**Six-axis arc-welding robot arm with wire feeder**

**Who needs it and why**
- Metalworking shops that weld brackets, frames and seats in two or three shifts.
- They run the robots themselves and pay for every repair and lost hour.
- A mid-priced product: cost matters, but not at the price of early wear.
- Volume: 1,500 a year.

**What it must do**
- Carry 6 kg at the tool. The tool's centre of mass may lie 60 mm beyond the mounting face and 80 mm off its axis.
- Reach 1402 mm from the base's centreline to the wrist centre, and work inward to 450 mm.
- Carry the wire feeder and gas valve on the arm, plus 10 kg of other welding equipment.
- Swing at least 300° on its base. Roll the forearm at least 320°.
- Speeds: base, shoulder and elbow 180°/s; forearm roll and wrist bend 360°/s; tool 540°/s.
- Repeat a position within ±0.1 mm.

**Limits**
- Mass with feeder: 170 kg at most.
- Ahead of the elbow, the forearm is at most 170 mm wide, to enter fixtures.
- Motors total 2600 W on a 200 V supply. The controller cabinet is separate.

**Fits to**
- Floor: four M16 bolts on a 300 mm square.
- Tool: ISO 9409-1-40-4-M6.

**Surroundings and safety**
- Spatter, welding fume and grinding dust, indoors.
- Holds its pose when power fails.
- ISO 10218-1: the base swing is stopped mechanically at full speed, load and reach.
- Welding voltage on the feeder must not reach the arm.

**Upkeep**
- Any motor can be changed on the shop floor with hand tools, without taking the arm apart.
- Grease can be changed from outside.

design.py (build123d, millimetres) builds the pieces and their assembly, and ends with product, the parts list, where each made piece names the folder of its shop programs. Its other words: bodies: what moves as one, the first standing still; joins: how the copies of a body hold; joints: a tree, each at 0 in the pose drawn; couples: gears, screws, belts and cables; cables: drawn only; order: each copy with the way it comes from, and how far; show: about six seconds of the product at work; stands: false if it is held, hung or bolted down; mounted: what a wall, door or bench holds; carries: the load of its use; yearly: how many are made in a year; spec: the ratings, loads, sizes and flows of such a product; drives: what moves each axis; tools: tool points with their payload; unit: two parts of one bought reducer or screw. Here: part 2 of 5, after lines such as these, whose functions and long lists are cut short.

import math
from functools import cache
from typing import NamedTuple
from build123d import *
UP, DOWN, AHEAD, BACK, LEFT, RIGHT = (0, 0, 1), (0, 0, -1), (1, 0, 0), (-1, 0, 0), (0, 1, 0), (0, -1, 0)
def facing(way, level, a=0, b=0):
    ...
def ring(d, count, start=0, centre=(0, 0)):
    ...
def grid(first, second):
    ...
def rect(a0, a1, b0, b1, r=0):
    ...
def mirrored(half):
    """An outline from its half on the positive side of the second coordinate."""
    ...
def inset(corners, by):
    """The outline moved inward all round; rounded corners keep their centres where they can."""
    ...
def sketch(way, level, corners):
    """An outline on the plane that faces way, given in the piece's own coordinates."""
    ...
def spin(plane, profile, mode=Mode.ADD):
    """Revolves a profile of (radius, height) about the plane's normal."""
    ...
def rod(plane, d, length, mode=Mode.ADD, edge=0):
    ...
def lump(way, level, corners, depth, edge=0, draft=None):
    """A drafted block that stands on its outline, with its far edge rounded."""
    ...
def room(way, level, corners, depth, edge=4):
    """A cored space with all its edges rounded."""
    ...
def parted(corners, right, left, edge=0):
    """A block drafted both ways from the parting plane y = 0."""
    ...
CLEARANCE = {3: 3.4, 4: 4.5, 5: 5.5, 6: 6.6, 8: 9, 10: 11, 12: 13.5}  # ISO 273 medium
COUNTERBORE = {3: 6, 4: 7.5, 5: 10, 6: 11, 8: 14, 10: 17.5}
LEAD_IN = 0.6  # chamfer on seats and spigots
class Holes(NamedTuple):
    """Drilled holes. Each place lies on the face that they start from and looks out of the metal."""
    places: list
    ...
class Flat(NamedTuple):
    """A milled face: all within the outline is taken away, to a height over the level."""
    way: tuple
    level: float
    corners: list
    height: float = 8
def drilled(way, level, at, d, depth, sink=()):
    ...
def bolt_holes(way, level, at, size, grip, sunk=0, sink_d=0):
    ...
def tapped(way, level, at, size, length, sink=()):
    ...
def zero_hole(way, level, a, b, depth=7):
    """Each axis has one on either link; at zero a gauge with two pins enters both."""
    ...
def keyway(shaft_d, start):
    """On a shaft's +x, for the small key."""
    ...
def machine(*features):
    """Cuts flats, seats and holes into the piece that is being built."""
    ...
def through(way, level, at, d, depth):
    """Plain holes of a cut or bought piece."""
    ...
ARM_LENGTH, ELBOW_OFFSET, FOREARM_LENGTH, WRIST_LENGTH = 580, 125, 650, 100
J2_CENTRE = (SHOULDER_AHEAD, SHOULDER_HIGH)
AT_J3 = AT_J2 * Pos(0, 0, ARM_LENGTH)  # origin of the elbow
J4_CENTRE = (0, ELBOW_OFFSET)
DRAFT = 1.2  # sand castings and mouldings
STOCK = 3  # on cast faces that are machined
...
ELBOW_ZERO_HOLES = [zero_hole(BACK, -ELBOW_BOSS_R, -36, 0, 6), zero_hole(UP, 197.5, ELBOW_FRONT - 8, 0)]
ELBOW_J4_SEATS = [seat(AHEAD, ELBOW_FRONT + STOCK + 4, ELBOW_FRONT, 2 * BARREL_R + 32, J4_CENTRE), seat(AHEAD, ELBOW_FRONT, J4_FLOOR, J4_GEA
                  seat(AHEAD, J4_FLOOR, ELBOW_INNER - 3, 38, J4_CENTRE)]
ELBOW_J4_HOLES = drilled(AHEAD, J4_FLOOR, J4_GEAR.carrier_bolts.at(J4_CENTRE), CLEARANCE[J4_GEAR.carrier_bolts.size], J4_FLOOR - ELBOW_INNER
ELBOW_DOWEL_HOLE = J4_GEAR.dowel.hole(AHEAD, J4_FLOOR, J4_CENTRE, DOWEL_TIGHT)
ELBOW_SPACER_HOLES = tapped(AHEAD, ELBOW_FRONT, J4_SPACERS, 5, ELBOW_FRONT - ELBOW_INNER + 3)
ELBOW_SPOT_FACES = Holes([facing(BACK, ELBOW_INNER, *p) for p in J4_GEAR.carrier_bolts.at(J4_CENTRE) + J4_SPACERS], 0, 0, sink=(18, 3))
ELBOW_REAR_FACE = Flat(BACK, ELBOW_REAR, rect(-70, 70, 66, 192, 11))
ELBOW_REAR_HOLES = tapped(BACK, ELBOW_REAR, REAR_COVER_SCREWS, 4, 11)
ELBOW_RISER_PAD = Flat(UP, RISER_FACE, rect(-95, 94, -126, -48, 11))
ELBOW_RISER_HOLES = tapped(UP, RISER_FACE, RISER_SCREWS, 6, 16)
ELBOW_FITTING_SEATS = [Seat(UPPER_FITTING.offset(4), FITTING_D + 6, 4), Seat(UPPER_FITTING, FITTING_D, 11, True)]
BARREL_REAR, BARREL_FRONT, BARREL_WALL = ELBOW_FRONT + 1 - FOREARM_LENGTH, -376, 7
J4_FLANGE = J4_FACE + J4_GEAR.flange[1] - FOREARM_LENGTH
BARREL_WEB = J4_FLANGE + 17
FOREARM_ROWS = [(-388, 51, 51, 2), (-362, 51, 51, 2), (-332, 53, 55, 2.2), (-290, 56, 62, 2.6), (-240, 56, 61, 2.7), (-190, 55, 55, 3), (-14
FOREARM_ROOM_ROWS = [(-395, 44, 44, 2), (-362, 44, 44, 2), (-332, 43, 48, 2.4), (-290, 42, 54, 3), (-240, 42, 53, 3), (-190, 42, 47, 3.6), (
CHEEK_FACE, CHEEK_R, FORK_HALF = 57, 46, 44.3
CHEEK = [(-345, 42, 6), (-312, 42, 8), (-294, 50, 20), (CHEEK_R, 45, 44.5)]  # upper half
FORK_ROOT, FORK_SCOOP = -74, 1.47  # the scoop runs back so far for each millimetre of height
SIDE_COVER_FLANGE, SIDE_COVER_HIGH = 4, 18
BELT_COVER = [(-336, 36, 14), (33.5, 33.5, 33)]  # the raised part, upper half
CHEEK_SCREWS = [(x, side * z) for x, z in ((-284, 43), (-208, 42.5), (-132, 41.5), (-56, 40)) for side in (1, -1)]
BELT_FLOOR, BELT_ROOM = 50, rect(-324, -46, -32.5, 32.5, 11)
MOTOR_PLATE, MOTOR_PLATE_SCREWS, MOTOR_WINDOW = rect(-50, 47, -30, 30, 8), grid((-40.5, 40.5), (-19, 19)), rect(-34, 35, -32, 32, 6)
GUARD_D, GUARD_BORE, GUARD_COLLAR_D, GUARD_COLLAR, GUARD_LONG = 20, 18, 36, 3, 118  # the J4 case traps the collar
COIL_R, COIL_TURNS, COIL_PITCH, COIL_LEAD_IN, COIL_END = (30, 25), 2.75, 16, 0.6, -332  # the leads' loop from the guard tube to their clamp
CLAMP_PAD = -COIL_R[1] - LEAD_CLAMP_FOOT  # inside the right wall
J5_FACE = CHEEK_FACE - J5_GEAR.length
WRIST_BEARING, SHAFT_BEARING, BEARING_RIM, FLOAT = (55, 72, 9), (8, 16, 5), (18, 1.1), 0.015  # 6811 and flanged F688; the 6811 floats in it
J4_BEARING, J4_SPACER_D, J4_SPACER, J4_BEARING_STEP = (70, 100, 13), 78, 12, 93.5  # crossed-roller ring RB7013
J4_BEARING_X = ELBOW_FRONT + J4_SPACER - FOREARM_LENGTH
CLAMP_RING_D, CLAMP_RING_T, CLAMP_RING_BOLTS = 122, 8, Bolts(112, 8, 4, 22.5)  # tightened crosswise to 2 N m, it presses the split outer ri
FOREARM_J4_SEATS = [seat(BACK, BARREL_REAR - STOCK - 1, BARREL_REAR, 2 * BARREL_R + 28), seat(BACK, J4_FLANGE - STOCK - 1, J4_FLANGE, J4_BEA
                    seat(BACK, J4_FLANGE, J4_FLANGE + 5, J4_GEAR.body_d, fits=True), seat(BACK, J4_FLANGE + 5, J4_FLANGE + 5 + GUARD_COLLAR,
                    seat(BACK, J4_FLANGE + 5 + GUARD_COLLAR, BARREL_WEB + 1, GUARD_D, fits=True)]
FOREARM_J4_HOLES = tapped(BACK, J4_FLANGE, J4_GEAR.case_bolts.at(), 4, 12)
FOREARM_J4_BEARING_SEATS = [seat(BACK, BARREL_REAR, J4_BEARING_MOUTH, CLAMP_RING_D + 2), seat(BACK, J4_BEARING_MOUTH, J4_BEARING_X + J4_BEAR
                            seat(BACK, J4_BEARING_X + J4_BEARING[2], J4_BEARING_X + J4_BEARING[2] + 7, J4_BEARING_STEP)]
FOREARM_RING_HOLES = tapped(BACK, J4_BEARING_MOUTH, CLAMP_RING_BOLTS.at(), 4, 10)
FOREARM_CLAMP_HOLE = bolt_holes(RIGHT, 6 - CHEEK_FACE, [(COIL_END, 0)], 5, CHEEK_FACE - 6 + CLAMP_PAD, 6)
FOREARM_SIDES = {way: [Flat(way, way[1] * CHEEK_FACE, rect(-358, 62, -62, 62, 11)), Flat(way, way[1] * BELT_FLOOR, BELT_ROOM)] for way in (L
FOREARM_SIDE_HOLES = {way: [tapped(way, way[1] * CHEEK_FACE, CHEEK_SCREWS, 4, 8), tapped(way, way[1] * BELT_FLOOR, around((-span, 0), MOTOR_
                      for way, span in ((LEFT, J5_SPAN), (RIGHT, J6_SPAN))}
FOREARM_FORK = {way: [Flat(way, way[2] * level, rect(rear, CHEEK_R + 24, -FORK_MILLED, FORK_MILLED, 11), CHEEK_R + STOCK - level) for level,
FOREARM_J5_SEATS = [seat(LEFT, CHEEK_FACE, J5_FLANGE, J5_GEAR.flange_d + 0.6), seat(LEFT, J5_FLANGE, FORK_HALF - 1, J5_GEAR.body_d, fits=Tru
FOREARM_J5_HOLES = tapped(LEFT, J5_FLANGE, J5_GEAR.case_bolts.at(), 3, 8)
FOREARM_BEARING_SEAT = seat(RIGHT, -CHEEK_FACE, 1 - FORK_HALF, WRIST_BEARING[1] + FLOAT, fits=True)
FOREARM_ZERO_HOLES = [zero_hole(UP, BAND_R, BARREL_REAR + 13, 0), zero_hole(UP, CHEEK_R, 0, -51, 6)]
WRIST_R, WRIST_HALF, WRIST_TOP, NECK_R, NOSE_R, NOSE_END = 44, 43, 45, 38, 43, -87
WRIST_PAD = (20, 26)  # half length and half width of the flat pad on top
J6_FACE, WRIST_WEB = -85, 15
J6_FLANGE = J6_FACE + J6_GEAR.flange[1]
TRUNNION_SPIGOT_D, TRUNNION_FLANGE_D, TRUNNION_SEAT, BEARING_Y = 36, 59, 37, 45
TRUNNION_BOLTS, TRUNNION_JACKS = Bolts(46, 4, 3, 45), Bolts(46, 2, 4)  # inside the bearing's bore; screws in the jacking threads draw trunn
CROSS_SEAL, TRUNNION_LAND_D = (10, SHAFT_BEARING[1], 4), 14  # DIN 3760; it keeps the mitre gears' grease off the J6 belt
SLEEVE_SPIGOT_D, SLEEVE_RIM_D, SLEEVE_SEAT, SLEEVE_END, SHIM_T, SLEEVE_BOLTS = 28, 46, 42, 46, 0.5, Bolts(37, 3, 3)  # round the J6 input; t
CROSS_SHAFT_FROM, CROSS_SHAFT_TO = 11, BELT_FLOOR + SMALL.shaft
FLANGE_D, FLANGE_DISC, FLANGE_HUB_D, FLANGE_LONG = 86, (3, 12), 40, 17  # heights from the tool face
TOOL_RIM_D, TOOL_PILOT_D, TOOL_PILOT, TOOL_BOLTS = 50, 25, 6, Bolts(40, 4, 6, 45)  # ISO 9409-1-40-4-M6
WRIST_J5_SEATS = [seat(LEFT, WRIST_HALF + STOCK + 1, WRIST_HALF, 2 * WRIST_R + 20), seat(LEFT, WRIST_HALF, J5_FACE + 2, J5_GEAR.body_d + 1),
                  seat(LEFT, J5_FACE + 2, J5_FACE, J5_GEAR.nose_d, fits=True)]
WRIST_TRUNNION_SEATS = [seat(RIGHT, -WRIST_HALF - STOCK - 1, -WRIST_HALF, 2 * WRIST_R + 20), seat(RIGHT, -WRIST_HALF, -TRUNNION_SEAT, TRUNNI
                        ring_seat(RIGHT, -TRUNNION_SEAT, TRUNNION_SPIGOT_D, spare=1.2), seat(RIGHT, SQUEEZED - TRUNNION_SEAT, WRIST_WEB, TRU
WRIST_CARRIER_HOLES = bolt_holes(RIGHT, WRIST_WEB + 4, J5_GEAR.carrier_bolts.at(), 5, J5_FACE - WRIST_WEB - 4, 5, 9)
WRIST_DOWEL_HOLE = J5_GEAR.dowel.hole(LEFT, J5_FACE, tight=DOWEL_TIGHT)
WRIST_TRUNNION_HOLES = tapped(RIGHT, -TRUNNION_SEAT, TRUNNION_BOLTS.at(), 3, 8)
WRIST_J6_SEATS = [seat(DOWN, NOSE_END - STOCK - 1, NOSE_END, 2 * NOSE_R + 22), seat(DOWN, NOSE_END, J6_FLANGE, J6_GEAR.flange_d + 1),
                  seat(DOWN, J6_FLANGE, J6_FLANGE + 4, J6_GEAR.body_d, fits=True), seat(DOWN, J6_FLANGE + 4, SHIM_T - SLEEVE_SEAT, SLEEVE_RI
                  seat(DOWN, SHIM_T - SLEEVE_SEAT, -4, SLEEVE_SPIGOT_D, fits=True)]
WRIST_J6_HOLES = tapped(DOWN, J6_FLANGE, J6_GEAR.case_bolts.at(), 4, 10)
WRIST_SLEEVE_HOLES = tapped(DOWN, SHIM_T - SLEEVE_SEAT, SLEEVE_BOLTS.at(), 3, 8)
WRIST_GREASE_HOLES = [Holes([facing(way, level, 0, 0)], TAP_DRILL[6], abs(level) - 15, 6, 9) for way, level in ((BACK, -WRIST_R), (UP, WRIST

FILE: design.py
WRIST_MARK = Flat(RIGHT, -NOSE_R - 1, rect(-12, 12, NOSE_END - 8, NOSE_END + 17, 8), STOCK + 1)  # the face of the J6 zero mark, which swings into the fork
WRIST_ZERO_HOLES = [zero_hole(UP, WRIST_TOP, 0, 6 - WRIST_PAD[1]), zero_hole(RIGHT, WRIST_MARK.level, 0, NOSE_END + 5, 4.5)]
WRIST_CROWN = Flat(UP, WRIST_TOP, rect(-30, 30, -30, 30, 11))
FLANGE_CARRIER_HOLES = bolt_holes(DOWN, TOOL_PILOT + 3, J6_GEAR.carrier_bolts.at(), 3, J6_FACE + WRIST_LENGTH - TOOL_PILOT - 3, 4)
FLANGE_TOOL_HOLES = tapped(DOWN, 0, TOOL_BOLTS.at(), 6, 7)
FLANGE_MARK = Flat(DOWN, FLANGE_DISC[1] + 1, rect(-4, 4, -52, 1.5 - FLANGE_D / 2, 3.2), 12)  # J6 zero mark
FLANGE_DOWEL_HOLE = Holes([facing(DOWN, 0, TOOL_BOLTS.circle / 2, 0)], 6, 7, reamed=True)
FLANGE_CARRIER_DOWEL_HOLE = J6_GEAR.dowel.hole(UP, J6_FACE + WRIST_LENGTH)
FLANGE_ZERO_HOLE = zero_hole(RIGHT, 1.5 - FLANGE_D / 2, 0, sum(FLANGE_DISC) / 2)

# ---------------------------------------------------------------- Sizes: feeder tray, from its top face

TRAY_TILT, TRAY_T, TRAY_BEND = 10, 3, 3
AT_TRAY = AT_J3 * Pos(40, 0, 235) * Rot(0, -TRAY_TILT, 0)
TRAY_FRONT, TRAY_REAR, TRAY_RIGHT, TRAY_LEFT = 25, -264, -129, 92
SKIRT_FROM, SKIRT_DEEP = -200, 33
HOOK_FROM, HOOK_SIDES, HOOK_R, HOOK_TURN = -350, (-58, 24), 24, 200
EAR_SPAN, EAR_SIDE, EAR_DEEP = (-274, -252), -80, 27
FEEDER_BODY, FEEDER_SIDES, FEEDER_FEET = rect(-196, -6, 33, 166, 9), (-62, -6), (-212, 10)
FEEDER_SCREWS = grid(FEEDER_FEET, (-50, -18))
WIRE_LINE, INSULATOR_T, FEEDER_FOOT_T = (-34, 108), 4, 5
SLEEVE_D, SLEEVE_RIM, FEEDER_WASHER = 7, (20, 3), (5.3, 15, 1.2)  # the sleeves reach through foot and insulator, and keep the welding voltage off the screws
FEEDER_KNOBS = grid((-176, -29), (-42,))
# The feeder's case is at welding voltage. A plate, a sleeve on each screw and a plastic coupling keep that off its motor (IEC 60974-5)
GEARBOX, GEARBOX_DEEP, GEARBOX_SCREWS = rect(-150, -62, 72, 152, 14), 58, [(-136, 86), (-136, 138), (-76, 86)]
GEARBOX_FACE = FEEDER_SIDES[1] + INSULATOR_T
GEARBOX_BACK = GEARBOX_FACE + GEARBOX_DEEP
GEARBOX_SLEEVE_D, GEARBOX_SLEEVE_RIM, GEARBOX_WASHER = 8, (18, 3), (6.4, 12, 1.6)  # ISO 7089 M6
COUPLING_AT, COUPLING_D, COUPLING_SUNK, COUPLING_SQUARE, COUPLING_GRIP = (-103, 90), 20, 8, 8, 6  # it lies so deep in case and gearbox, on a square shaft end in each
TERMINAL_BOX, TERMINAL_DEEP = rect(-128, -94, 96, 128, 4), 20  # on the gearbox
VALVE_AT, VALVE_SCREWS, VALVE_FOOT_T = (-2, 46), grid((0,), (-24, 24)), 4
SENSE_D, SENSE_GRIP, CLEAT_AT, CLEAT_REACH = 4, 3.8, (-47, -110), 11  # the arc-voltage lead, and the bore that squeezes it in cleat and clip
SENSE_TAB, SENSE_TURN, FUSE_HOLDER = (17, -70), 30, (9, 44)  # it ends in a fuse holder, which is screwed to a tab of the feeder's foot
SENSE_HIGH = INSULATOR_T + FEEDER_FOOT_T + FUSE_HOLDER[0] / 2
P_CLIP_AT, P_CLIP_LOOP, P_CLIP_T = (-151, -40), (-9, 3.5), 2  # it holds the lead under the feeder, clear of the tray
RISER_CAP, RISER_CAP_T, TRAY_SCREWS = rect(-76, 47, -118, -36, 3), 6, grid((-64, -20), (-87, -48))
CAP_TAPS = [*TRAY_SCREWS, FEEDER_SCREWS[2], CLEAT_AT]
TRAY_NUTS = [at for at in FEEDER_SCREWS if at not in CAP_TAPS] + around(VALVE_AT, VALVE_SCREWS)


# ---------------------------------------------------------------- Base

@cache
def base_outside():
    with BuildPart() as base:
        add(lump(UP, -STOCK, rect(-FOOT, FOOT, -FOOT, FOOT, FOOT_CORNER), FOOT_T + STOCK, 5))
        add(lump(UP, -STOCK, rect(DRUM_R - 20, DATUM + STOCK, -DATUM_HALF, DATUM_HALF, 3), DATUM_HIGH + STOCK))
        add(lump(UP, -STOCK, rect(-DATUM_HALF, DATUM_HALF, -DATUM - STOCK, 20 - DRUM_R, 3), DATUM_HIGH + STOCK))
        add(lump(UP, -STOCK, BOX_PLAN, BOX_TOP + 2 * STOCK, 2))
        add(lump(UP, -STOCK, [(max(x, BOX_PLAN[2][0]), *more) for x, *more in inset(BOX_PLAN, -PLINTH)], PLINTH_HIGH + STOCK, 2))
        spin(Plane.XY, [(0, -STOCK), (DRUM_R + 1, -STOCK), (DRUM_R - 2, DRUM_TOP, 2), (0, DRUM_TOP)])
        add(lump(UP, DATUM_HIGH, rect(DRUM_R - 6, DRUM_R + 4, -14, 14, 4), DRUM_TOP - DATUM_HIGH - 2))  # J1 zero mark
        spin(Plane.XY, [(0, J1_FACE + PILOT + STOCK), (88, J1_FACE + PILOT + STOCK), (92, DECK_TOP, 4), (DRUM_R - DRUM_WALL - 3, DECK_TOP, 6),
                        (DRUM_R - DRUM_WALL - 1, DRUM_TOP + 1), (0, DRUM_TOP + 1)], Mode.SUBTRACT)
        add(lump(UP, DECK_TOP - 1, STOP_PAD, STOP_PAD_TOP - DECK_TOP + 1, 2))
        add(lump(UP, DECK_TOP - 1, rect(-9, 9, 84, DRUM_R - 6, 3), 5, 2))  # over the drain
    return base.part


@cache
def base_rooms():
    with BuildPart() as rooms:
        spin(Plane.XY, [(0, -10), (158, -10), (156, DECK_UNDER + 6, 10), (84, DECK_UNDER + 6, 8), (76, DECK_UNDER, 8), (0, DECK_UNDER)])
        add(room(UP, BOX_WALL, rect(BOX_REAR + 10, -DRUM_R - 3, BOX_WALL - BOX_HALF, BOX_HALF - BOX_WALL, 8), BOX_TOP - 10 - BOX_WALL))
        extrude(sketch(BACK, -100, rect(-56, 56, BOX_WALL + 1, DECK_UNDER - 1, 8)), 90, dir=BACK)
        extrude(sketch(UP, BOX_TOP - 20, LID_OPENING), 30, dir=UP)
        extrude(sketch(BACK, BOX_REAR + 20, SOCKET_WINDOW), 30, dir=BACK)
        spin(facing(UP, 0, *EARTH_AT), [(0, 0), (10, 0), (8, EARTH_FACE + 2), (0, EARTH_FACE + 2)], Mode.SUBTRACT)
        add(lump(DOWN, DECK_TOP, rect(-11, 11, 66, DRUM_R, 4), DECK_TOP - DECK_UNDER + 1, 3), mode=Mode.SUBTRACT)  # under the drain
        add(lump(DOWN, DECK_TOP, inset(STOP_PAD, -6), DECK_TOP - DECK_UNDER + 1, 3), mode=Mode.SUBTRACT)  # under the stop block
    return rooms.part


def make_base():
    with BuildPart() as base:
        add(base_outside())
        add(base_rooms(), mode=Mode.SUBTRACT)
        machine(BASE_SOLE, BASE_PAD, *BASE_SEATS, BASE_LID_FACE, BASE_REAR_FACE, *BASE_DATUMS, BASE_STOP_POCKET, BASE_STOP_HOLES)
        machine(BASE_CARRIER_HOLES, BASE_FLOOR_HOLES, BASE_LID_HOLES, BASE_REAR_HOLES, BASE_EARTH_HOLE, BASE_DOWEL_SLOT, BASE_DRAIN_HOLE, BASE_ZERO_HOLE)
    return base.part


# ---------------------------------------------------------------- Turret

def rear_box(grown):
    """The wiring box behind the column, grown from its nominal plan: drafted from the parting to both sides."""
    with BuildPart() as box:
        add(parted(rect(-210, 80, 169.5, REAR_TOP + STOCK + 1.5), COLUMN_RIGHT + 5, 160))
        extrude(sketch(UP, 160, grown), 130, dir=UP, mode=Mode.INTERSECT)
    return box.part


@cache
def turret_outside():
    with BuildPart() as side_box:
        add(lump(RIGHT, 0, SIDE_BOX, -SIDE_FACE + 5))
        extrude(sketch(UP, 160, SIDE_BOX_PLAN), 130, dir=UP, mode=Mode.INTERSECT)
    with BuildPart() as turret:
        spin(Plane.XY, [(0, J1_FLANGE - STOCK), (HUB_R, J1_FLANGE - STOCK), (HUB_R + 2, RING_UNDER), (RING_R, RING_UNDER, 2), (RING_R, 174, 12), (0, 193)])
        spin(facing(UP, PINION_Z - 10, *J1_MOTOR_AT), [(0, -7), (15, -7), (24, 0), (36, 0), (36, 30), (0, 30)])  # round the pinion
        add([side_box.part, lump(LEFT, 0, STOP_BOSS, 26)])
        add(rear_box([(-197.5, -COLUMN_RIGHT, 6), (70, -COLUMN_RIGHT), (70, 29), (-20, 29, 6), (-23, 152, 10), (-130, 152, 40), (-197, 104, 24), (-199.5, 0)]))
        add([lump(RIGHT, 0, COLUMN, COLUMN_RIGHT - 0.5, 12), lump(LEFT, 0, COLUMN, COLUMN_LEFT, 12)])
        spin(facing(LEFT, 0, *J2_CENTRE), [(0, J2_MOTOR_FACE + STOCK), (HOUSING_R - 4, J2_MOTOR_FACE + STOCK, 14), (HOUSING_R + 0.5, 0), (HOUSING_R - 1.2, HOUSING_RIM - STOCK), (0, HOUSING_RIM - STOCK)])
        spin(facing(RIGHT, 0, *J2_CENTRE), [(0, -J2_FACE + PILOT + STOCK), (J2_GEAR.flange_d / 2 - 2.5, -J2_FACE + PILOT + STOCK, 4), (J2_GEAR.flange_d / 2 - 1, 72), (0, 72)], Mode.SUBTRACT)
        add(lump(LEFT, 0, rect(J1_MOTOR_AT[0] - 76, J1_MOTOR_AT[0] + 70, 166, J1_MOTOR_FACE + STOCK + 2, 6), J1_MOTOR_AT[1] + 67, 2))  # J1 motor pad
        add(parted(TRANSPORT_LUG, LUG_RIGHT, LUG_LEFT, 3))
        add(lump(RIGHT, -40, rect(120, 134, 240, 318, 3), 21))  # rib under the J2 housing
        add(lump(RIGHT, -40, [(30, 270), (84, 270), (84, 299, 3), (62, 299, 3)], 19))  # gusset
        with BuildPart(mode=Mode.ADD):  # pad of the rear J2 stop
            add(lump(RIGHT, -30, rect(REAR_STOP[0] - 30, REAR_STOP[0] + 30, 272, REAR_STOP[2] + STOCK + 1), 110))
            extrude(sketch(UP, 265, [(REAR_STOP[0] - 22, -35), (REAR_STOP[0] - 20, REAR_STOP[1] - 22, 19), (REAR_STOP[0] + 22, REAR_STOP[1] - 22, 19), (REAR_STOP[0] + 24, -35)]), 30, dir=UP, mode=Mode.INTERSECT)
        spin(facing(UP, 253, RIGHT_EYE[0], SIDE_FACE + 2), [(0, 0), (18, 2, 9), (18, 21.5), (0, 22.3)])  # lifting boss
        add(lump(LEFT, 144, rect(LEFT_EYE[0] - 18, LEFT_EYE[0] + 18, REAR_TOP - 34, REAR_TOP + STOCK, 5), LEFT_EYE_END - 144, 3))  # the other lifting boss
        for x in (-15, 113):
            spin(facing(RIGHT, -100, x, 176), [(0, 0), (9.8, 0), (8, 82, 1), (0, 82)])
    return turret.part

@cache
def turret_rooms():
    """The wiring space, open at the top and on the right; and the spaces under the deck."""
    with BuildPart() as nose:
        add(room(RIGHT, -10, [(100, FLOOR + 3, 6), (150, FLOOR + 3, 6), (150, 225, 6), (100, 251, 6)], -SIDE_FACE - 24))
        extrude(sketch(UP, 160, inset(SIDE_BOX_PLAN, SIDE_CORNER_WALL)), 130, dir=UP, mode=Mode.INTERSECT)
    with BuildPart() as wiring:
        add(room(RIGHT, -10, [(-173, FLOOR + 2, 6), (122, FLOOR + 2, 6), (122, 238, 6), (64, 268, 8), (-173, 268, 6)], -SIDE_FACE - 24))
        add(nose.part)
        add(room(UP, FLOOR, inset([(60 if x > 0 else x, y, r) for x, y, r in REAR_PLAN], WALL + 1), REAR_TOP - 9 - FLOOR, 2.5))
        add(room(RIGHT, COLUMN_LEFT - 7, [(30, 186, 8), (160, 186, 8), (226, 344, 6), (160, 320, 100), (70, 356, 6), (70, 262, 8), (30, 262, 8)], 45))
        extrude(sketch(UP, REAR_TOP - 20, REAR_OPENING), 32, dir=UP)
        extrude(sketch(RIGHT, SIDE_FACE + 25, SIDE_OPENING), 30, dir=RIGHT)
        for holes, (foot, top) in ((TURRET_BOARD_HOLES, BOARD_BOSS), (TURRET_UNIT_HOLES, UNIT_BOSS)):
            for place in holes.places:
                spin(place, [(0, -14), (foot / 2, -14), (top / 2, 2), (0, 2)], Mode.SUBTRACT)
        spin(facing(UP, 0, *RIGHT_EYE[:2]), [(0, 241), (12, 241, 4), (14, 272), (0, 272)], Mode.SUBTRACT)
        rod(LOWER_FITTING.offset(-FITTING_GRIP), FITTING_D + 20, 30, Mode.SUBTRACT)
        add(parted(STOP_BOSS, 26, 26), mode=Mode.SUBTRACT)
        extrude(sketch(RIGHT, COLUMN_LEFT, LUG_BACKING), COLUMN_LEFT + COLUMN_RIGHT, dir=RIGHT, mode=Mode.SUBTRACT)
    with BuildPart() as gears:
        spin(Plane.XY, [(0, 110), (J1_GEAR.body_d / 2 - STOCK, 110), (J1_GEAR.body_d / 2 - STOCK - 1, GEAR_ROOM_TOP - STOCK, 4), (23, GEAR_ROOM_TOP - STOCK), (23, FLOOR + 4), (0, FLOOR + 4)])
    with BuildPart() as skirt:
        spin(Plane.XY, [(HUB_R + 2.5, 140), (RING_R - 10, 140), (RING_R - 11, 167, 5), (HUB_R + 3, 167, 5)])
        rod(facing(UP, RING_UNDER - 12, J1_STOP_R, 0), STOP_SHANK_D + 40, 40, Mode.SUBTRACT)
        rod(facing(UP, PINION_Z - 10, *J1_MOTOR_AT), 73, 50, Mode.SUBTRACT)
    return wiring.part, gears.part, skirt.part


def make_turret():
    with BuildPart() as turret:
        add(turret_outside())
        for space in turret_rooms():
            add(space, mode=Mode.SUBTRACT)
        machine(TURRET_HUB_FACE, TURRET_J1_SEAT, *TURRET_TUBE_SEATS, TURRET_CASE_HOLES, *TURRET_J1_STOP_SEATS, TURRET_J1_STOP_HOLE)
        machine(*TURRET_J2_SEATS, TURRET_DOWEL_SLOT, TURRET_SIDE_RECESS, TURRET_SIDE_HOLES)
        machine(*TURRET_J2_MOTOR_SEATS, TURRET_CARRIER_HOLES, TURRET_J2_MOTOR_HOLES, TURRET_GROMMET_HOLES)
        machine(TURRET_RIM, TURRET_J1_MOTOR_PAD, *TURRET_J1_MOTOR_SEATS, TURRET_REAR_STOP_PAD, TURRET_CROWN)
        machine(TURRET_HOOD_HOLES, TURRET_J1_MOTOR_HOLES, TURRET_BOARD_HOLES, TURRET_UNIT_HOLES, TURRET_REAR_STOP_HOLE, *TURRET_GREASE_HOLES)
        machine(TURRET_FRONT_STOP_HOLE, *TURRET_FITTING_SEATS, *TURRET_EYE_HOLES, TURRET_LUG_FACE, TURRET_LUG_HOLE, *TURRET_ZERO_HOLES)
    return turret.part


# ---------------------------------------------------------------- Lower arm

def arm_section(z, rear, front, outer, inner, edge):
    """A rounded box that is widest at the parting."""
    back = min(9, (inner - outer) * 0.35)
    widest = min(max(ARM_PARTING, outer + edge + 3), inner - back - 1)
    lean, tuck = ((widest - outer) * math.tan(math.radians(2)), (inner - widest) * math.tan(math.radians(2)))
    return sketch(UP, z, [(rear + lean, outer, edge), (front - lean, outer, edge), (front, widest), (front - tuck, inner, back), (rear + tuck, inner, back), (rear, widest)])


@cache
def arm_outside():
    with BuildPart() as arm:
        loft([arm_section(*row) for row in ARM_ROWS])
        spin(facing(RIGHT, 0), [(0, -ARM_J2_FACE - STOCK + 9), (J2_GEAR.body_d / 2 - 6, -ARM_J2_FACE - STOCK + 9, 3), (J2_GEAR.body_d / 2 - 4, -ARM_J2_FACE - STOCK),
                                (ARM_HUB_R - 0.6, -ARM_J2_FACE - STOCK), (ARM_HUB_R, -ARM_HUB_FACE - 0.5, 3), (0, -ARM_HUB_FACE - 0.5)])
        spin(facing(RIGHT, 0, *J3_CENTRE), [(0, -J3_FACE - PILOT - STOCK), (ARM_TOP_R - 0.5, -J3_FACE - PILOT - STOCK), (ARM_TOP_R, 78, 6), (58, -ARM_HUB_FACE + 0.5, 6), (0, -ARM_HUB_FACE + 0.5)])
        for way, (x, y, z) in ARM_BUMPERS.items():
            spin(facing(way, x, y, z), [(0, -22), (17.5, -22), (16.5, 1.5), (0, 2.5)])
        add(lump(LEFT, -93, rect(ARM_HUB_R - 8, ARM_HUB_R + 3, -26, 12, 2), 19))  # J2 zero mark
        for centre, floor, r in (((0, 0), -86, 24), (J3_CENTRE, J3_FACE - 6, 18)):  # grease rooms
            spin(facing(LEFT, floor, *centre), [(0, 0), (r, 0, 3), (r + 1.5, 22), (0, 22)], Mode.SUBTRACT)
    return arm.part


@cache
def arm_room():
    with BuildPart() as channel:
        extrude(sketch(RIGHT, -80, ARM_TUNNEL), 110, dir=RIGHT)
        extrude(sketch(AHEAD, -120, ARM_BRIDGE), 240, dir=AHEAD, mode=Mode.SUBTRACT)
        for opening in ARM_OPENINGS:
            extrude(sketch(RIGHT, -80, opening), 110, dir=RIGHT)
        extrude(sketch(AHEAD, -120, ARM_FLOOR_LINE), 240, dir=AHEAD, mode=Mode.INTERSECT)
    return channel.part


def make_lower_arm():
    with BuildPart() as arm:
        add(arm_outside())
        add(arm_room(), mode=Mode.SUBTRACT)
        machine(*ARM_J2_SEATS, *ARM_J3_SEATS, *ARM_BUMPER_PADS, ARM_COVER_RECESS, ARM_COVER_HOLES)
        machine(ARM_CASE_HOLES, ARM_CARRIER_HOLES, ARM_DOWEL_SLOT, *ARM_GREASE_HOLES, ARM_CLIP_HOLES, *ARM_BUMPER_HOLES, *ARM_ZERO_HOLES)
    return arm.part


# ---------------------------------------------------------------- Elbow

@cache
def elbow_outside():
    with BuildPart() as elbow:
        add(lump(RIGHT, 0, inset(WING, WING_FACE * math.tan(math.radians(DRAFT))), STOCK - WING_FACE))
        add(parted(ELBOW_BOX, ELBOW_HALF, ELBOW_HALF, 5))
        add(parted(rect(80, 142, 150, 201.5, 3), 46, 57, 1.5))  # gear case
        spin(facing(AHEAD, 0, *J4_CENTRE), [(0, 134), (BAND_R, 136, 4), (BAND_R, ELBOW_FRONT + STOCK - 1), (0, ELBOW_FRONT + STOCK + 3.5)])
        add(parted(rect(130, ELBOW_FRONT + 2, 170, 197.5, 2), 35, 35))
        add(lump(RIGHT, -40, rect(150, ELBOW_FRONT + 2, ELBOW_OFFSET - 15, ELBOW_OFFSET + 15, 2), 34))  # pad beside that of the barrel
        spin(facing(LEFT, 0), [(0, J3_MOTOR_FACE + STOCK), (66, J3_MOTOR_FACE + STOCK), (68, J3_MOTOR_FACE - 2), (ELBOW_BOSS_R - 1, J3_MOTOR_FACE - 4, 8), (ELBOW_BOSS_R, 0), (ELBOW_BOSS_R - 1, ELBOW_RIM), (0, ELBOW_RIM)])
        add(parted([(-82.4, 0), (40, 0), (73, -32), (140, 64), (100, 82), (-82.4, 82)], 24, 14, 4))  # web
        add(parted(rect(-83.5, -74, -10, 80, 2), 43, 12, 2))  # rear rib, with the J3 zero mark
        add(parted(rect(-108, -76, -36, -4, 4), 42, 8, 2))  # rear lug
        face, level = FRONT_BUMPER[0] + BUFFER_LONG + FRONT_BUMPER[1] * math.tan(math.radians(DRAFT)), FRONT_BUMPER[2] - ARM_LENGTH
        with Locations(Rot(0, -J3_STOP_ANGLE, 0)):
            add(lump(RIGHT, 0, rect(face, face + 27, level - J3_STOP_HALF - 3, level + J3_STOP_HALF + 3, 4), J3_STOP_HALF - FRONT_BUMPER[1]))
        spin(facing(RIGHT, 0), [(0, 1), (57, 1, 4), (59, -J3_FLANGE + STOCK), (70, -J3_FLANGE + STOCK, 2), (71, 50), (0, 50)], Mode.SUBTRACT)
    return elbow.part


@cache
def elbow_room():
    with BuildPart() as space:
        add(room(RIGHT, -8, [(-62, 191, 5), (-62, 159, 5), (82, 74, 8), (150, 74, 5), (150, 191, 5)], 90, 3))
        add(room(RIGHT, -74, inset([(a, b, r + 2) for a, b, r in WING], ELBOW_WALL - 0.5), 104, 3))
        add(room(LEFT, ELBOW_WALL - ELBOW_HALF, ELBOW_ROOM, 2 * (ELBOW_HALF - ELBOW_WALL)))
        extrude(sketch(BACK, -60, [(a, b + 0.5 * (b < 100), r) for a, b, r in REAR_WINDOW]), 32, dir=BACK)
        rod(facing(AHEAD, 140, *J4_CENTRE), 32, 40)
        add(lump(DOWN, 200, rect(RISER_AT[0] - 36, RISER_AT[0] + 36, RISER_AT[1] - 27, RISER_AT[1] + 27, 12), 17, 3, 15), mode=Mode.SUBTRACT)
        for x, z in ELBOW_COVER_SCREWS:
            spin(facing(RIGHT, WING_FACE, x, z), [(0, -17), (11, -17, 5), (11, 20), (0, 20)], Mode.SUBTRACT)
    return space.part


def make_elbow():
    with BuildPart() as elbow:
        add(elbow_outside())
        add(elbow_room(), mode=Mode.SUBTRACT)
        machine(ELBOW_SIDE_FACE, *ELBOW_J3_SEATS, *ELBOW_MOTOR_SEATS, *ELBOW_J4_SEATS, ELBOW_REAR_FACE, ELBOW_RISER_PAD, *ELBOW_FITTING_SEATS)
        machine(ELBOW_CASE_HOLES, ELBOW_COVER_HOLES, ELBOW_MOTOR_HOLES, ELBOW_GREASE_HOLE, ELBOW_GROMMET_HOLES, ELBOW_BLOCK_HOLES, ELBOW_CLAMP_HOLE)
        machine(ELBOW_J4_HOLES, ELBOW_DOWEL_HOLE, ELBOW_SPACER_HOLES, ELBOW_SPOT_FACES, ELBOW_REAR_HOLES, ELBOW_RISER_HOLES, *ELBOW_ZERO_HOLES)
    return elbow.part


# ---------------------------------------------------------------- Forearm

def oval(x, half_width, half_height, fullness):
    """A superellipse across the forearm."""
    shape = lambda v: math.copysign(abs(v) ** (2 / fullness), v)
    with BuildSketch(facing(AHEAD, x)) as section:
        with BuildLine():
            Spline([(half_width * shape(a), half_height * shape(b)) for a, b in ring(2, 20, 9)], periodic=True)
        make_face()
    return section.sketch


def fork_gap(grown=0):
    """The room between the cheeks: it runs back above and below, where the wrist swings."""
    with BuildPart() as gap:
        for side in (1, -1):
            rows = [(z, FORK_ROOT - FORK_SCOOP * abs(z) - 1.8 * grown, FORK_HALF + grown + abs(z) * math.tan(math.radians(DRAFT))) for z in (0, side * 70)]
            loft([sketch(UP, z, mirrored([(70, half), (root, half, 30 + grown + abs(z) / 6)])) for z, root, half in rows], ruled=True)
    return gap.part


@cache
def forearm_outside():
    with BuildPart() as cheeks:
        extrude(sketch(LEFT, -70, mirrored([(CHEEK[0][0] - 1, 0), *CHEEK])), 140, dir=LEFT)
        extrude(sketch(AHEAD, -360, mirrored([(CHEEK_FACE + STOCK + 0.6, 0), (CHEEK_FACE + STOCK - 0.8, 60), (0.8 - CHEEK_FACE - STOCK, 60), (-CHEEK_FACE - STOCK - 0.6, 0)])), 420, dir=AHEAD, mode=Mode.INTERSECT)
    with BuildPart() as forearm:
        loft([oval(*row) for row in FOREARM_ROWS])
        add(cheeks.part)
        spin(facing(AHEAD, 0), [(0, BARREL_REAR - STOCK - 1), (BAND_R, BARREL_REAR - STOCK + 1), (BAND_R, BARREL_REAR + BAND_LONG, 4), (BARREL_R, BARREL_REAR + BAND_LONG + BAND_BLEND, 4),
                                (BARREL_R, BARREL_FRONT - 2, 19), (0, BARREL_FRONT + 3)])
        for way in (UP, DOWN):
            add(lump(way, 0, rect(BARREL_REAR - 1, BARREL_REAR + 23, -BARREL_R - 5, -BARREL_R + 5, 2), 15))  # pad
        add(lump(DOWN, -BARREL_R + 4, rect(BARREL_REAR + 8, BARREL_REAR + 26, -9, 9, 3), 9))
        add(fork_gap(), mode=Mode.SUBTRACT)
    return forearm.part


@cache
def forearm_rooms():
    """The barrel's bore, and the motor room with its two windows."""
    inside = BARREL_R - BARREL_WALL
    with BuildPart() as bore:
        neck, step = J4_BEARING_STEP / 2 - STOCK, J4_BEARING_X + J4_BEARING[2] + 5
        spin(facing(AHEAD, 0), [(0, BARREL_REAR - 10), (CLAMP_RING_D / 2 - 2, BARREL_REAR - 10), (CLAMP_RING_D / 2 - 2, J4_BEARING_X - STOCK, 3), (neck, J4_BEARING_X - STOCK, 2), (neck, step, 2),
                                (inside, step, 6), (inside, J4_FLANGE + 4, 4), (48, J4_FLANGE + 4, 2), (45, J4_FLANGE - STOCK), (0, J4_FLANGE - STOCK)])
    with BuildPart() as motors:
        loft([oval(*row) for row in FOREARM_ROOM_ROWS])
        add(fork_gap(6), mode=Mode.SUBTRACT)
        spin(facing(AHEAD, 0), [(0, BARREL_WEB), (inside - 1, BARREL_WEB, 5), (inside - 1, BARREL_FRONT - 10, 14), (0, BARREL_FRONT - 8)])
        for way, span in ((LEFT, J5_SPAN), (RIGHT, J6_SPAN)):
            extrude(sketch(way, way[1] * 10, around((-span, 0), MOTOR_WINDOW)), 56, dir=way)
        add(lump(LEFT, CLAMP_PAD - 8, around((COIL_END, 0), rect(-10, 10, -10, 10, 4)), 8), mode=Mode.SUBTRACT)
    return bore.part, motors.part

def make_forearm():
    with BuildPart() as forearm:
        add(forearm_outside())
        for space in forearm_rooms():
            add(space, mode=Mode.SUBTRACT)
        for way in (LEFT, RIGHT):
            machine(*FOREARM_SIDES[way], *FOREARM_SIDE_HOLES[way])
        machine(*FOREARM_J4_SEATS, *FOREARM_J4_BEARING_SEATS, FOREARM_J4_HOLES, FOREARM_RING_HOLES, FOREARM_CLAMP_HOLE)
        machine(*FOREARM_FORK[UP], *FOREARM_FORK[DOWN], *FOREARM_J5_SEATS, FOREARM_J5_HOLES, FOREARM_BEARING_SEAT, *FOREARM_ZERO_HOLES)
    return forearm.part


# ---------------------------------------------------------------- Wrist

@cache
def wrist_outside():
    with BuildPart() as wrist:
        spin(facing(LEFT, 0), [(0, -WRIST_HALF - STOCK), (WRIST_R - 1, -WRIST_HALF - STOCK), (WRIST_R, 0), (WRIST_R - 1, WRIST_HALF + STOCK), (0, WRIST_HALF + STOCK)])
        spin(Plane.XY, [(0, NOSE_END - STOCK - 0.5), (NOSE_R, NOSE_END - STOCK + 0.8), (NOSE_R, -52, 14), (NECK_R, -42, 8), (NECK_R, -2), (0, -2)])
        add(parted(rect(-WRIST_PAD[0], WRIST_PAD[0], 30, WRIST_TOP + STOCK, 2), WRIST_PAD[1], WRIST_PAD[1]))
        add(lump(RIGHT, -NECK_R, rect(-5, 5, NOSE_END - 1, NOSE_END + 10, 1.5), STOCK - WRIST_MARK.level - NECK_R))  # J6 zero mark
        spin(facing(LEFT, 0), [(0, J5_FACE + 2 + STOCK), (24, J5_FACE + 2 + STOCK, 4), (25.5, 50), (0, 50)], Mode.SUBTRACT)
    return wrist.part


@cache
def wrist_room():
    with BuildPart() as space:
        spin(facing(RIGHT, 0), [(0, STOCK - WRIST_WEB), (15, STOCK - WRIST_WEB, 4), (15, 52), (0, 52)])
        spin(Plane.XY, [(0, -96), (34, -96), (33.5, J6_FLANGE - STOCK, 4), (11, J6_FLANGE - STOCK, 3), (11, -6), (0, -6)])
    return space.part


def make_wrist():
    with BuildPart() as wrist:
        add(wrist_outside())
        add(wrist_room(), mode=Mode.SUBTRACT)
        machine(WRIST_CROWN, WRIST_MARK, *WRIST_J5_SEATS, *WRIST_TRUNNION_SEATS, *WRIST_J6_SEATS)
        machine(WRIST_CARRIER_HOLES, WRIST_DOWEL_HOLE, WRIST_TRUNNION_HOLES, WRIST_J6_HOLES, WRIST_SLEEVE_HOLES, *WRIST_GREASE_HOLES, *WRIST_ZERO_HOLES)
    return wrist.part


# ---------------------------------------------------------------- Covers

def dish(way, corners, deep, edge, screws, size):
    """A moulded cover that stands on its rim at level 0, with a well for each screw."""
    well, hole, lean = size + 0.5, LIMITER_D[size] / 2 + 0.1, deep * math.tan(math.radians(0.7))
    with BuildPart() as inside:
        add(lump(way, 0, inset(corners, COVER_T), deep - COVER_T, edge - COVER_T))
        for at in screws:
            spin(facing(way, 0, *at), [(0, 0), (well + 2, 0), (well + 2 + lean, deep), (0, deep)], Mode.SUBTRACT)
    with BuildPart() as cover:
        add(lump(way, 0, corners, deep, edge))
        add(inside.part, mode=Mode.SUBTRACT)
        for at in screws:
            spin(facing(way, 0, *at), [(0, 0), (hole, 0), (hole + 0.05, COVER_T), (well, COVER_T), (well + lean, deep), (0, deep)], Mode.SUBTRACT)
    return cover.part, inside.part


@cache
def base_lid():
    return dish(UP, LID_PLAN, LID_HIGH, 4.5, LID_SCREWS, 5)


def make_base_lid():
    return base_lid()[0]


@cache
def elbow_cover():
    return dish(RIGHT, ELBOW_COVER, ELBOW_COVER_DEEP, 9, ELBOW_COVER_SCREWS, 4)


def make_elbow_cover():
    return elbow_cover()[0]


def hood_hump(wall):
    """The rise over the mouth of the J1 tube; with a wall, the room under it."""
    with BuildPart() as hump:
        add(lump(UP, 0, inset(HOOD_HUMP_PLAN, wall), 40, draft=2))
        extrude(sketch(LEFT, -60, [(x + shift * wall, z - wall * bool(z), *r) for shift, (x, z, *r) in zip((2.3, 0.23, 0, 0), HOOD_HUMP)]), 220, dir=LEFT, mode=Mode.INTERSECT)
    return hump.part


def make_turret_hood():
    with BuildPart() as hood:
        add(lump(UP, 0, REAR_PLAN, COVER_T))
        add(hood_hump(0))
        add(hood_hump(COVER_T), mode=Mode.SUBTRACT)
        through(UP, COVER_T, HOOD_SCREWS, LIMITER_D[5] + 0.2, COVER_T)
    return hood.part


BELT_COVER_RIM = inset(mirrored(CHEEK), 0.4)


@cache
def belt_cover():
    """Stands on the cheek, with its back toward -y."""
    inside = lump(RIGHT, 0, inset(mirrored(BELT_COVER), COVER_T), SIDE_COVER_HIGH - COVER_T, 8, 2)
    with BuildPart() as cover:
        add(lump(RIGHT, 0, BELT_COVER_RIM, SIDE_COVER_FLANGE, 1.2, 2))
        add(lump(RIGHT, 0, mirrored(BELT_COVER), SIDE_COVER_HIGH, 11, 2))
        add(inside, mode=Mode.SUBTRACT)
        through(LEFT, 0, CHEEK_SCREWS, CLEARANCE[4], SIDE_COVER_FLANGE)
    return cover.part, inside


def make_belt_cover():
    return belt_cover()[0]


# ---------------------------------------------------------------- Plates, each on z = 0

def plate(corners, thickness, holes=(), windows=()):
    """holes: (places, diameter); windows: outlines."""
    with BuildPart() as piece:
        extrude(sketch(UP, 0, corners), thickness)
        for at, d in holes:
            through(UP, thickness, at, d, thickness)
        for window in windows:
            extrude(sketch(UP, 0, window), thickness, mode=Mode.SUBTRACT)
    return piece.part


def slots(at, size):
    """For belt tension; the driven pulley lies toward +x."""
    half = CLEARANCE[size] / 2
    return [rect(a - half - BELT_SLACK, a + half + BELT_TAKE_UP, b - half, b + half, half) for a, b in at]


SOCKET_TAPS = [p for centre in SOCKETS for p in around(centre, SOCKET_SCREWS)] + around(WELDING_AT, WELDING_SCREWS)
J4_PLATE, BELT_NOTCH_D = rect(-32, J4_SPAN - 17, -37, 37, 6), 56  # the belt goes onto the J4 pulley through the notch


def make_socket_plate():
    windows = [rect(a - SOCKET_CUT[0] / 2, a + SOCKET_CUT[0] / 2, b - SOCKET_CUT[1] / 2, b + SOCKET_CUT[1] / 2, 3) for a, b in SOCKETS]
    return plate(SOCKET_PLATE, PLATE_T, [(SOCKET_PLATE_SCREWS, CLEARANCE[5]), (SOCKET_TAPS, 4), ([GAS_INLET], GAS_INLET_D + 0.4), ([WELDING_AT], WELDING_CUT)], windows)


def make_side_cover():
    return plate(inset(SIDE_COVER, 0.6), COVER_T, [(SIDE_COVER_SCREWS, CLEARANCE[5])])


def make_arm_cover():
    """The heads of the clips' screws stand through it."""
    return plate(inset(ARM_COVER, 0.6), COVER_T, [(ARM_COVER_SCREWS, CLEARANCE[4]), (ARM_CLIP_SCREWS, COUNTERBORE[5])])


def make_rear_cover():
    return plate(REAR_COVER, PLATE_T, [(REAR_COVER_SCREWS, CLEARANCE[4])])


def make_motor_plate():
    return plate(MOTOR_PLATE, PLATE_T, [([(0, 0)], SMALL.pilot_d + 0.4), (SMALL.bolts.at(), 4)], slots(MOTOR_PLATE_SCREWS, 4))


def make_j4_motor_plate():
    holes = [([(0, 0)], SMALL.pilot_d + 0.4), (SMALL.bolts.at(), 4), ([(J4_SPAN, 0)], BELT_NOTCH_D)]
    return plate(J4_PLATE, PLATE_T, holes, slots([(J4_SPAN + y, z - ELBOW_OFFSET) for y, z in J4_SPACERS], 5))


def ring_plate(d, bore, thickness, bolts):
    with BuildPart() as piece:
        spin(Plane.XY, rect(bore / 2, d / 2, 0, thickness))
        through(UP, thickness, bolts.at(), CLEARANCE[bolts.size], thickness)
    return piece.part


def make_clamp_ring():
    return ring_plate(CLAMP_RING_D, J4_BEARING_STEP, CLAMP_RING_T, CLAMP_RING_BOLTS)


def make_shim():
    return ring_plate(SLEEVE_RIM_D - 1, SLEEVE_SPIGOT_D + 0.6, SHIM_T, SLEEVE_BOLTS)


def make_riser_foot():
    return plate(RISER_FOOT, RISER_FOOT_T, [(RISER_SCREWS, CLEARANCE[6])])


def make_insulator():
    return plate(rect(-15, 15, -28, 28, 3), INSULATOR_T, [(grid((0,), (-16, 16)), SLEEVE_D + 0.4)])


def make_motor_insulator():
    return plate(inset(GEARBOX, -3), INSULATOR_T, [(GEARBOX_SCREWS, GEARBOX_SLEEVE_D + 0.4), ([COUPLING_AT], COUPLING_D + 4)])


def make_battery_board():
    return plate(rect(-BOARD_SIZE[0] / 2, BOARD_SIZE[0] / 2, -BOARD_SIZE[1] / 2, BOARD_SIZE[1] / 2), BOARD_T, [(BOARD_SCREWS, 3.2)])


# ---------------------------------------------------------------- Stop block, on z = 0

STOP_BLOCK_HOLES = bolt_holes(UP, STOP_BLOCK[2] - 10, STOP_BLOCK_SCREWS, 10, STOP_BLOCK[2] - 10, 10)


def make_stop_block():
    (wide, long, foot), (tooth, high) = STOP_BLOCK, STOP_TOOTH
    with BuildPart() as block:
        extrude(sketch(UP, 0, STOP_BLOCK_PLAN), high)
        chamfer(block.faces().sort_by(Axis.Z)[0].edges(), LEAD_IN)
        for side in (1, -1):
            shoulder = [(side * tooth / 2, foot, STOP_FILLET), (side * long, foot), (side * long, high + 1), (side * tooth / 2, high + 1)]
            extrude(sketch(AHEAD, -wide, shoulder), 2 * wide, dir=AHEAD, mode=Mode.SUBTRACT)
        chamfer(block.faces().sort_by(Axis.Z)[-1].edges().filter_by(Axis.X), LEAD_IN)
        machine(STOP_BLOCK_HOLES)
    return block.part


# ---------------------------------------------------------------- Riser and tray

RISER_UNDER = RISER_FACE + RISER_FOOT_T
RISER_HIGH = (AT_TRAY.position.Z - AT_J3.position.Z + (RISER_AT[0] + AT_J3.position.X - AT_TRAY.position.X) * math.tan(math.radians(TRAY_TILT))
              - (TRAY_T + RISER_CAP_T) / math.cos(math.radians(TRAY_TILT)) - RISER_UNDER)
TRAY_PLAN = [(TRAY_FRONT, TRAY_LEFT - 2 * TRAY_BEND), (TRAY_REAR, TRAY_LEFT - 2 * TRAY_BEND, 4), (TRAY_REAR, HOOK_SIDES[1], 3), (HOOK_FROM, HOOK_SIDES[1]), (HOOK_FROM, HOOK_SIDES[0]),
             (EAR_SPAN[0], HOOK_SIDES[0], 3), (EAR_SPAN[0], EAR_SIDE + 2 * TRAY_BEND), (EAR_SPAN[1] + 5, EAR_SIDE + 2 * TRAY_BEND), (EAR_SPAN[1] + 5, -93, 3),
             (-211, TRAY_RIGHT, 6), (-7, TRAY_RIGHT, 6), (TRAY_FRONT, -96, 6)]


def make_riser():
    """Box section 80 x 60 x 3, mitred to the tray's slope."""
    long, wide, wall, r = RISER_SECTION
    with BuildPart() as riser:
        extrude(sketch(UP, 0, rect(-long / 2, long / 2, -wide / 2, wide / 2, r)), 2 * RISER_HIGH)
        extrude(sketch(UP, 0, rect(wall - long / 2, long / 2 - wall, wall - wide / 2, wide / 2 - wall, r - wall)), 2 * RISER_HIGH, mode=Mode.SUBTRACT)
        split(bisect_by=Plane((0, 0, RISER_HIGH), z_dir=(-math.sin(math.radians(TRAY_TILT)), 0, math.cos(math.radians(TRAY_TILT)))), keep=Keep.BOTTOM)
    return riser.part


def make_tray():
    def flange(side, edge, deep):
        """The section of a flange that is bent down; edge is its outer face."""
        root = edge - side * (TRAY_BEND + TRAY_T)
        return [(root, 0), (edge, 0, TRAY_BEND + TRAY_T), (edge, -deep), (edge - side * TRAY_T, -deep), (edge - side * TRAY_T, -TRAY_T, TRAY_BEND), (root, -TRAY_T)]

    with BuildPart() as ear:
        extrude(sketch(AHEAD, EAR_SPAN[0], flange(-1, EAR_SIDE, EAR_DEEP)), EAR_SPAN[1] - EAR_SPAN[0], dir=AHEAD)
        extrude(sketch(LEFT, EAR_SIDE - 1, [(EAR_SPAN[0], 1), (EAR_SPAN[0], -EAR_DEEP, 7), (EAR_SPAN[1], -EAR_DEEP, 7), (EAR_SPAN[1], 1)]), 10, dir=LEFT, mode=Mode.INTERSECT)
    with BuildPart() as tray:
        extrude(sketch(UP, -TRAY_T, TRAY_PLAN), TRAY_T)
        extrude(sketch(AHEAD, SKIRT_FROM, flange(1, TRAY_LEFT, SKIRT_DEEP)), TRAY_FRONT - SKIRT_FROM, dir=AHEAD)
        add(ear.part)
        revolve(sketch(AHEAD, HOOK_FROM, rect(*HOOK_SIDES, -TRAY_T, 0)), Axis((HOOK_FROM, 0, -TRAY_T - HOOK_R), RIGHT), HOOK_TURN)  # holds the wire conduit
        extrude(sketch(UP, -TRAY_T, rect(SKIRT_FROM - 5, SKIRT_FROM, TRAY_LEFT - 2 * TRAY_BEND - 4, TRAY_LEFT + 4, 2.4)), TRAY_T, mode=Mode.SUBTRACT)  # bend relief
        through(UP, 0, CAP_TAPS + TRAY_NUTS, CLEARANCE[5], TRAY_T)
    return tray.part


def make_riser_cap():
    access = [((x + AT_J3.position.X - AT_TRAY.position.X) / math.cos(math.radians(TRAY_TILT)) - 1, y) for x, y in RISER_SCREWS]  # for the riser's screws
    return plate(RISER_CAP, RISER_CAP_T, [(access, 13), (CAP_TAPS, 5)])


# ---------------------------------------------------------------- Turned pieces, each along z

def chamfered(d, z, way):
    """The two points of an outer corner with a lead-in; way is +1 at the upper end."""
    return [(d / 2 - LEAD_IN, z), (d / 2, z - way * LEAD_IN)][::-way]


CABLE_TUBE_OUTSIDE = [*chamfered(TUBE_D + 0.08, DECK_UNDER + 2, -1), (TUBE_D / 2 + 0.04, J1_FACE - TUBE_COLLAR), (TUBE_COLLAR_D / 2, J1_FACE - TUBE_COLLAR), (TUBE_COLLAR_D / 2, J1_FACE - 0.2),
                      (TUBE_D / 2, J1_FACE - 0.2), (TUBE_D / 2, TUBE_TOP - 3), (TUBE_D / 2 - 1, TUBE_TOP)]
CABLE_TUBE_INSIDE = [(TUBE_BORE / 2 + 1.5, DECK_UNDER + 2), (TUBE_BORE / 2, DECK_UNDER + 3.5), (TUBE_BORE / 2, TUBE_TOP - 1.5), (TUBE_BORE / 2 + 1.5, TUBE_TOP)]
GUARD_SEAT = BARREL_WEB - J4_FLANGE - 5 - GUARD_COLLAR
GUARD_OUTSIDE = [(GUARD_D / 2 - 0.26, -GUARD_SEAT), (GUARD_D / 2 + 0.04, 0.3 - GUARD_SEAT), (GUARD_D / 2 + 0.04, 0), (GUARD_COLLAR_D / 2, 0), (GUARD_COLLAR_D / 2, GUARD_COLLAR - 0.2), (GUARD_D / 2, GUARD_COLLAR - 0.2),
                 (GUARD_D / 2, GUARD_LONG - GUARD_SEAT - 0.3), (GUARD_D / 2 - 0.3, GUARD_LONG - GUARD_SEAT)]
GUARD_INSIDE = [(GUARD_BORE / 2 + 0.3, -GUARD_SEAT), (GUARD_BORE / 2, 0.3 - GUARD_SEAT), (GUARD_BORE / 2, GUARD_LONG - GUARD_SEAT - 0.3), (GUARD_BORE / 2 + 0.3, GUARD_LONG - GUARD_SEAT)]
INNER_BEARING, OUTER_BEARING = MITRE_MOUNT + 0.5, BELT_FLOOR + PULLEY_GAP - 0.5  # their flanged faces
TRUNNION_FROM, TRUNNION_TO, BEARING_BORE_R = INNER_BEARING + BEARING_RIM[1], OUTER_BEARING - BEARING_RIM[1], SHAFT_BEARING[1] / 2
SHAFT_MIDDLE = (INNER_BEARING + SHAFT_BEARING[2], OUTER_BEARING - SHAFT_BEARING[2])  # between the two bearings
SEAL_FLOOR, TRUNNION_JOURNAL_D, JOURNAL_D = SHAFT_MIDDLE[1] - 1 - CROSS_SEAL[2], WRIST_BEARING[0] + K5[WRIST_BEARING[0]], SHAFT_BEARING[0] + K5[SHAFT_BEARING[0]]
TRUNNION_OUTSIDE = [*chamfered(TRUNNION_SPIGOT_D - SLIP, TRUNNION_FROM, -1), (TRUNNION_SPIGOT_D / 2 - SLIP / 2, TRUNNION_SEAT), (TRUNNION_FLANGE_D / 2, TRUNNION_SEAT), (TRUNNION_FLANGE_D / 2, BEARING_Y),
                    (TRUNNION_JOURNAL_D / 2, BEARING_Y), *chamfered(TRUNNION_JOURNAL_D, TRUNNION_TO, 1)]
TRUNNION_INSIDE = [(BEARING_BORE_R + 0.3, TRUNNION_FROM), (BEARING_BORE_R, TRUNNION_FROM + 0.3), (BEARING_BORE_R, SHAFT_MIDDLE[0] + 1), (TRUNNION_LAND_D / 2, SHAFT_MIDDLE[0] + 1),
                   (TRUNNION_LAND_D / 2, SEAL_FLOOR), (BEARING_BORE_R, SEAL_FLOOR), (BEARING_BORE_R, TRUNNION_TO - 0.3), (BEARING_BORE_R + 0.3, TRUNNION_TO)]
TRUNNION_HOLES = bolt_holes(UP, TRUNNION_TO - 3, TRUNNION_BOLTS.at(), 3, TRUNNION_TO - 3 - TRUNNION_SEAT, 3.5)
TRUNNION_JACK_HOLES = tapped(UP, TRUNNION_TO, TRUNNION_JACKS.at(), TRUNNION_JACKS.size, TRUNNION_TO - TRUNNION_SEAT + 1.5)
CROSS_SHAFT_OUTSIDE = [*chamfered(JOURNAL_D, CROSS_SHAFT_FROM, -1), (JOURNAL_D / 2, SHAFT_MIDDLE[0]), (CROSS_SEAL[0] / 2 - 0.3, SHAFT_MIDDLE[0]), (CROSS_SEAL[0] / 2, SHAFT_MIDDLE[0] + 0.3),
                       (CROSS_SEAL[0] / 2, SHAFT_MIDDLE[1] - 0.3), (CROSS_SEAL[0] / 2 - 0.3, SHAFT_MIDDLE[1]), (JOURNAL_D / 2, SHAFT_MIDDLE[1]), *chamfered(JOURNAL_D, CROSS_SHAFT_TO, 1)]
CROSS_SHAFT_KEYS = (MITRE_KEY, BELT_FLOOR + PULLEY_GAP + PULLEY_KEY)
CROSS_SHAFT_KEYWAYS = [keyway(SHAFT_BEARING[0], start) for start in CROSS_SHAFT_KEYS]
LOWER_BEARING = SLEEVE_END + BEARING_RIM[1]
SLEEVE_OUTSIDE = [*chamfered(SLEEVE_SPIGOT_D - SLIP, TRUNNION_FROM, -1), (SLEEVE_SPIGOT_D / 2 - SLIP / 2, SLEEVE_SEAT), (SLEEVE_RIM_D / 2, SLEEVE_SEAT), *chamfered(SLEEVE_RIM_D, SLEEVE_END, 1)]
SLEEVE_INSIDE = [*TRUNNION_INSIDE[:2], (BEARING_BORE_R, SLEEVE_END - 0.3), (BEARING_BORE_R + 0.3, SLEEVE_END)]
SLEEVE_HOLES = bolt_holes(UP, SLEEVE_END, SLEEVE_BOLTS.at(), SLEEVE_BOLTS.size, SLEEVE_END - SLEEVE_SEAT)
J4_SPACER_OUTSIDE = [*chamfered(J4_SPACER_D, 0, -1), *chamfered(J4_SPACER_D, J4_SPACER, 1)]
J4_SPACER_INSIDE = [(J4_BEARING[0] / 2 + r, z) for r, z in ((0.4, 0), (0.1, 0.3), (0.1, J4_SPACER - 0.3), (0.4, J4_SPACER))]
CABLE_TUBE_HOLES = drilled(DOWN, J1_FACE - TUBE_COLLAR, DRAIN_HOLES, 6, TUBE_COLLAR + 1)
FLANGE_SEAT = J6_FACE + WRIST_LENGTH
FLANGE_OUTSIDE = [*chamfered(TOOL_RIM_D - SLIP, 0, -1), (TOOL_RIM_D / 2 - SLIP / 2, FLANGE_DISC[0]), *chamfered(FLANGE_D, FLANGE_DISC[0], -1), *chamfered(FLANGE_D, FLANGE_DISC[1], 1),
                  (FLANGE_HUB_D / 2, FLANGE_DISC[1]), *chamfered(FLANGE_HUB_D, FLANGE_LONG, 1)]
FLANGE_INSIDE = [(TOOL_PILOT_D / 2 + LEAD_IN, 0), (TOOL_PILOT_D / 2, LEAD_IN), (TOOL_PILOT_D / 2, TOOL_PILOT), (4, TOOL_PILOT), (4, FLANGE_SEAT), (J6_GEAR.nose_d / 2, FLANGE_SEAT),
                 (J6_GEAR.nose_d / 2, FLANGE_LONG - 0.4), (J6_GEAR.nose_d / 2 + 0.4, FLANGE_LONG)]
PINION_OUTSIDE = [(MODULE * (PINION_TEETH + 2) / 2, 0), (MODULE * (PINION_TEETH + 2) / 2, PINION_WIDE), (PINION_HUB_D / 2, PINION_WIDE), *chamfered(PINION_HUB_D, PINION_LONG, 1)]
PINION_INSIDE = [(LARGE.shaft_d / 2 + LEAD_IN, 0), (LARGE.shaft_d / 2, LEAD_IN), (LARGE.shaft_d / 2, PINION_LONG - LEAD_IN), (LARGE.shaft_d / 2 + LEAD_IN, PINION_LONG)]
PINION_KEYWAY = LARGE.shaft_d / 2 + 2.8  # ISO 773, from the axis
PINION_HOLE = tapped(AHEAD, PINION_HUB_D / 2, [(0, PINION_SCREW)], 5, 9)
WHEEL_OUTSIDE = [(MODULE * (WHEEL_TEETH + 2) / 2, 0), (MODULE * (WHEEL_TEETH + 2) / 2, WHEEL_WIDE)]
WHEEL_INSIDE = [(WHEEL_BORE / 2 + LEAD_IN, 0), (WHEEL_BORE / 2, LEAD_IN), (WHEEL_BORE / 2, WHEEL_WEB), (WHEEL_RIM_D / 2 - 4, WHEEL_WEB), (WHEEL_RIM_D / 2, WHEEL_WIDE)]

WHEEL_HOLES = bolt_holes(UP, WHEEL_WEB, WHEEL_BOLTS.at(), WHEEL_BOLTS.size, WHEEL_WEB)
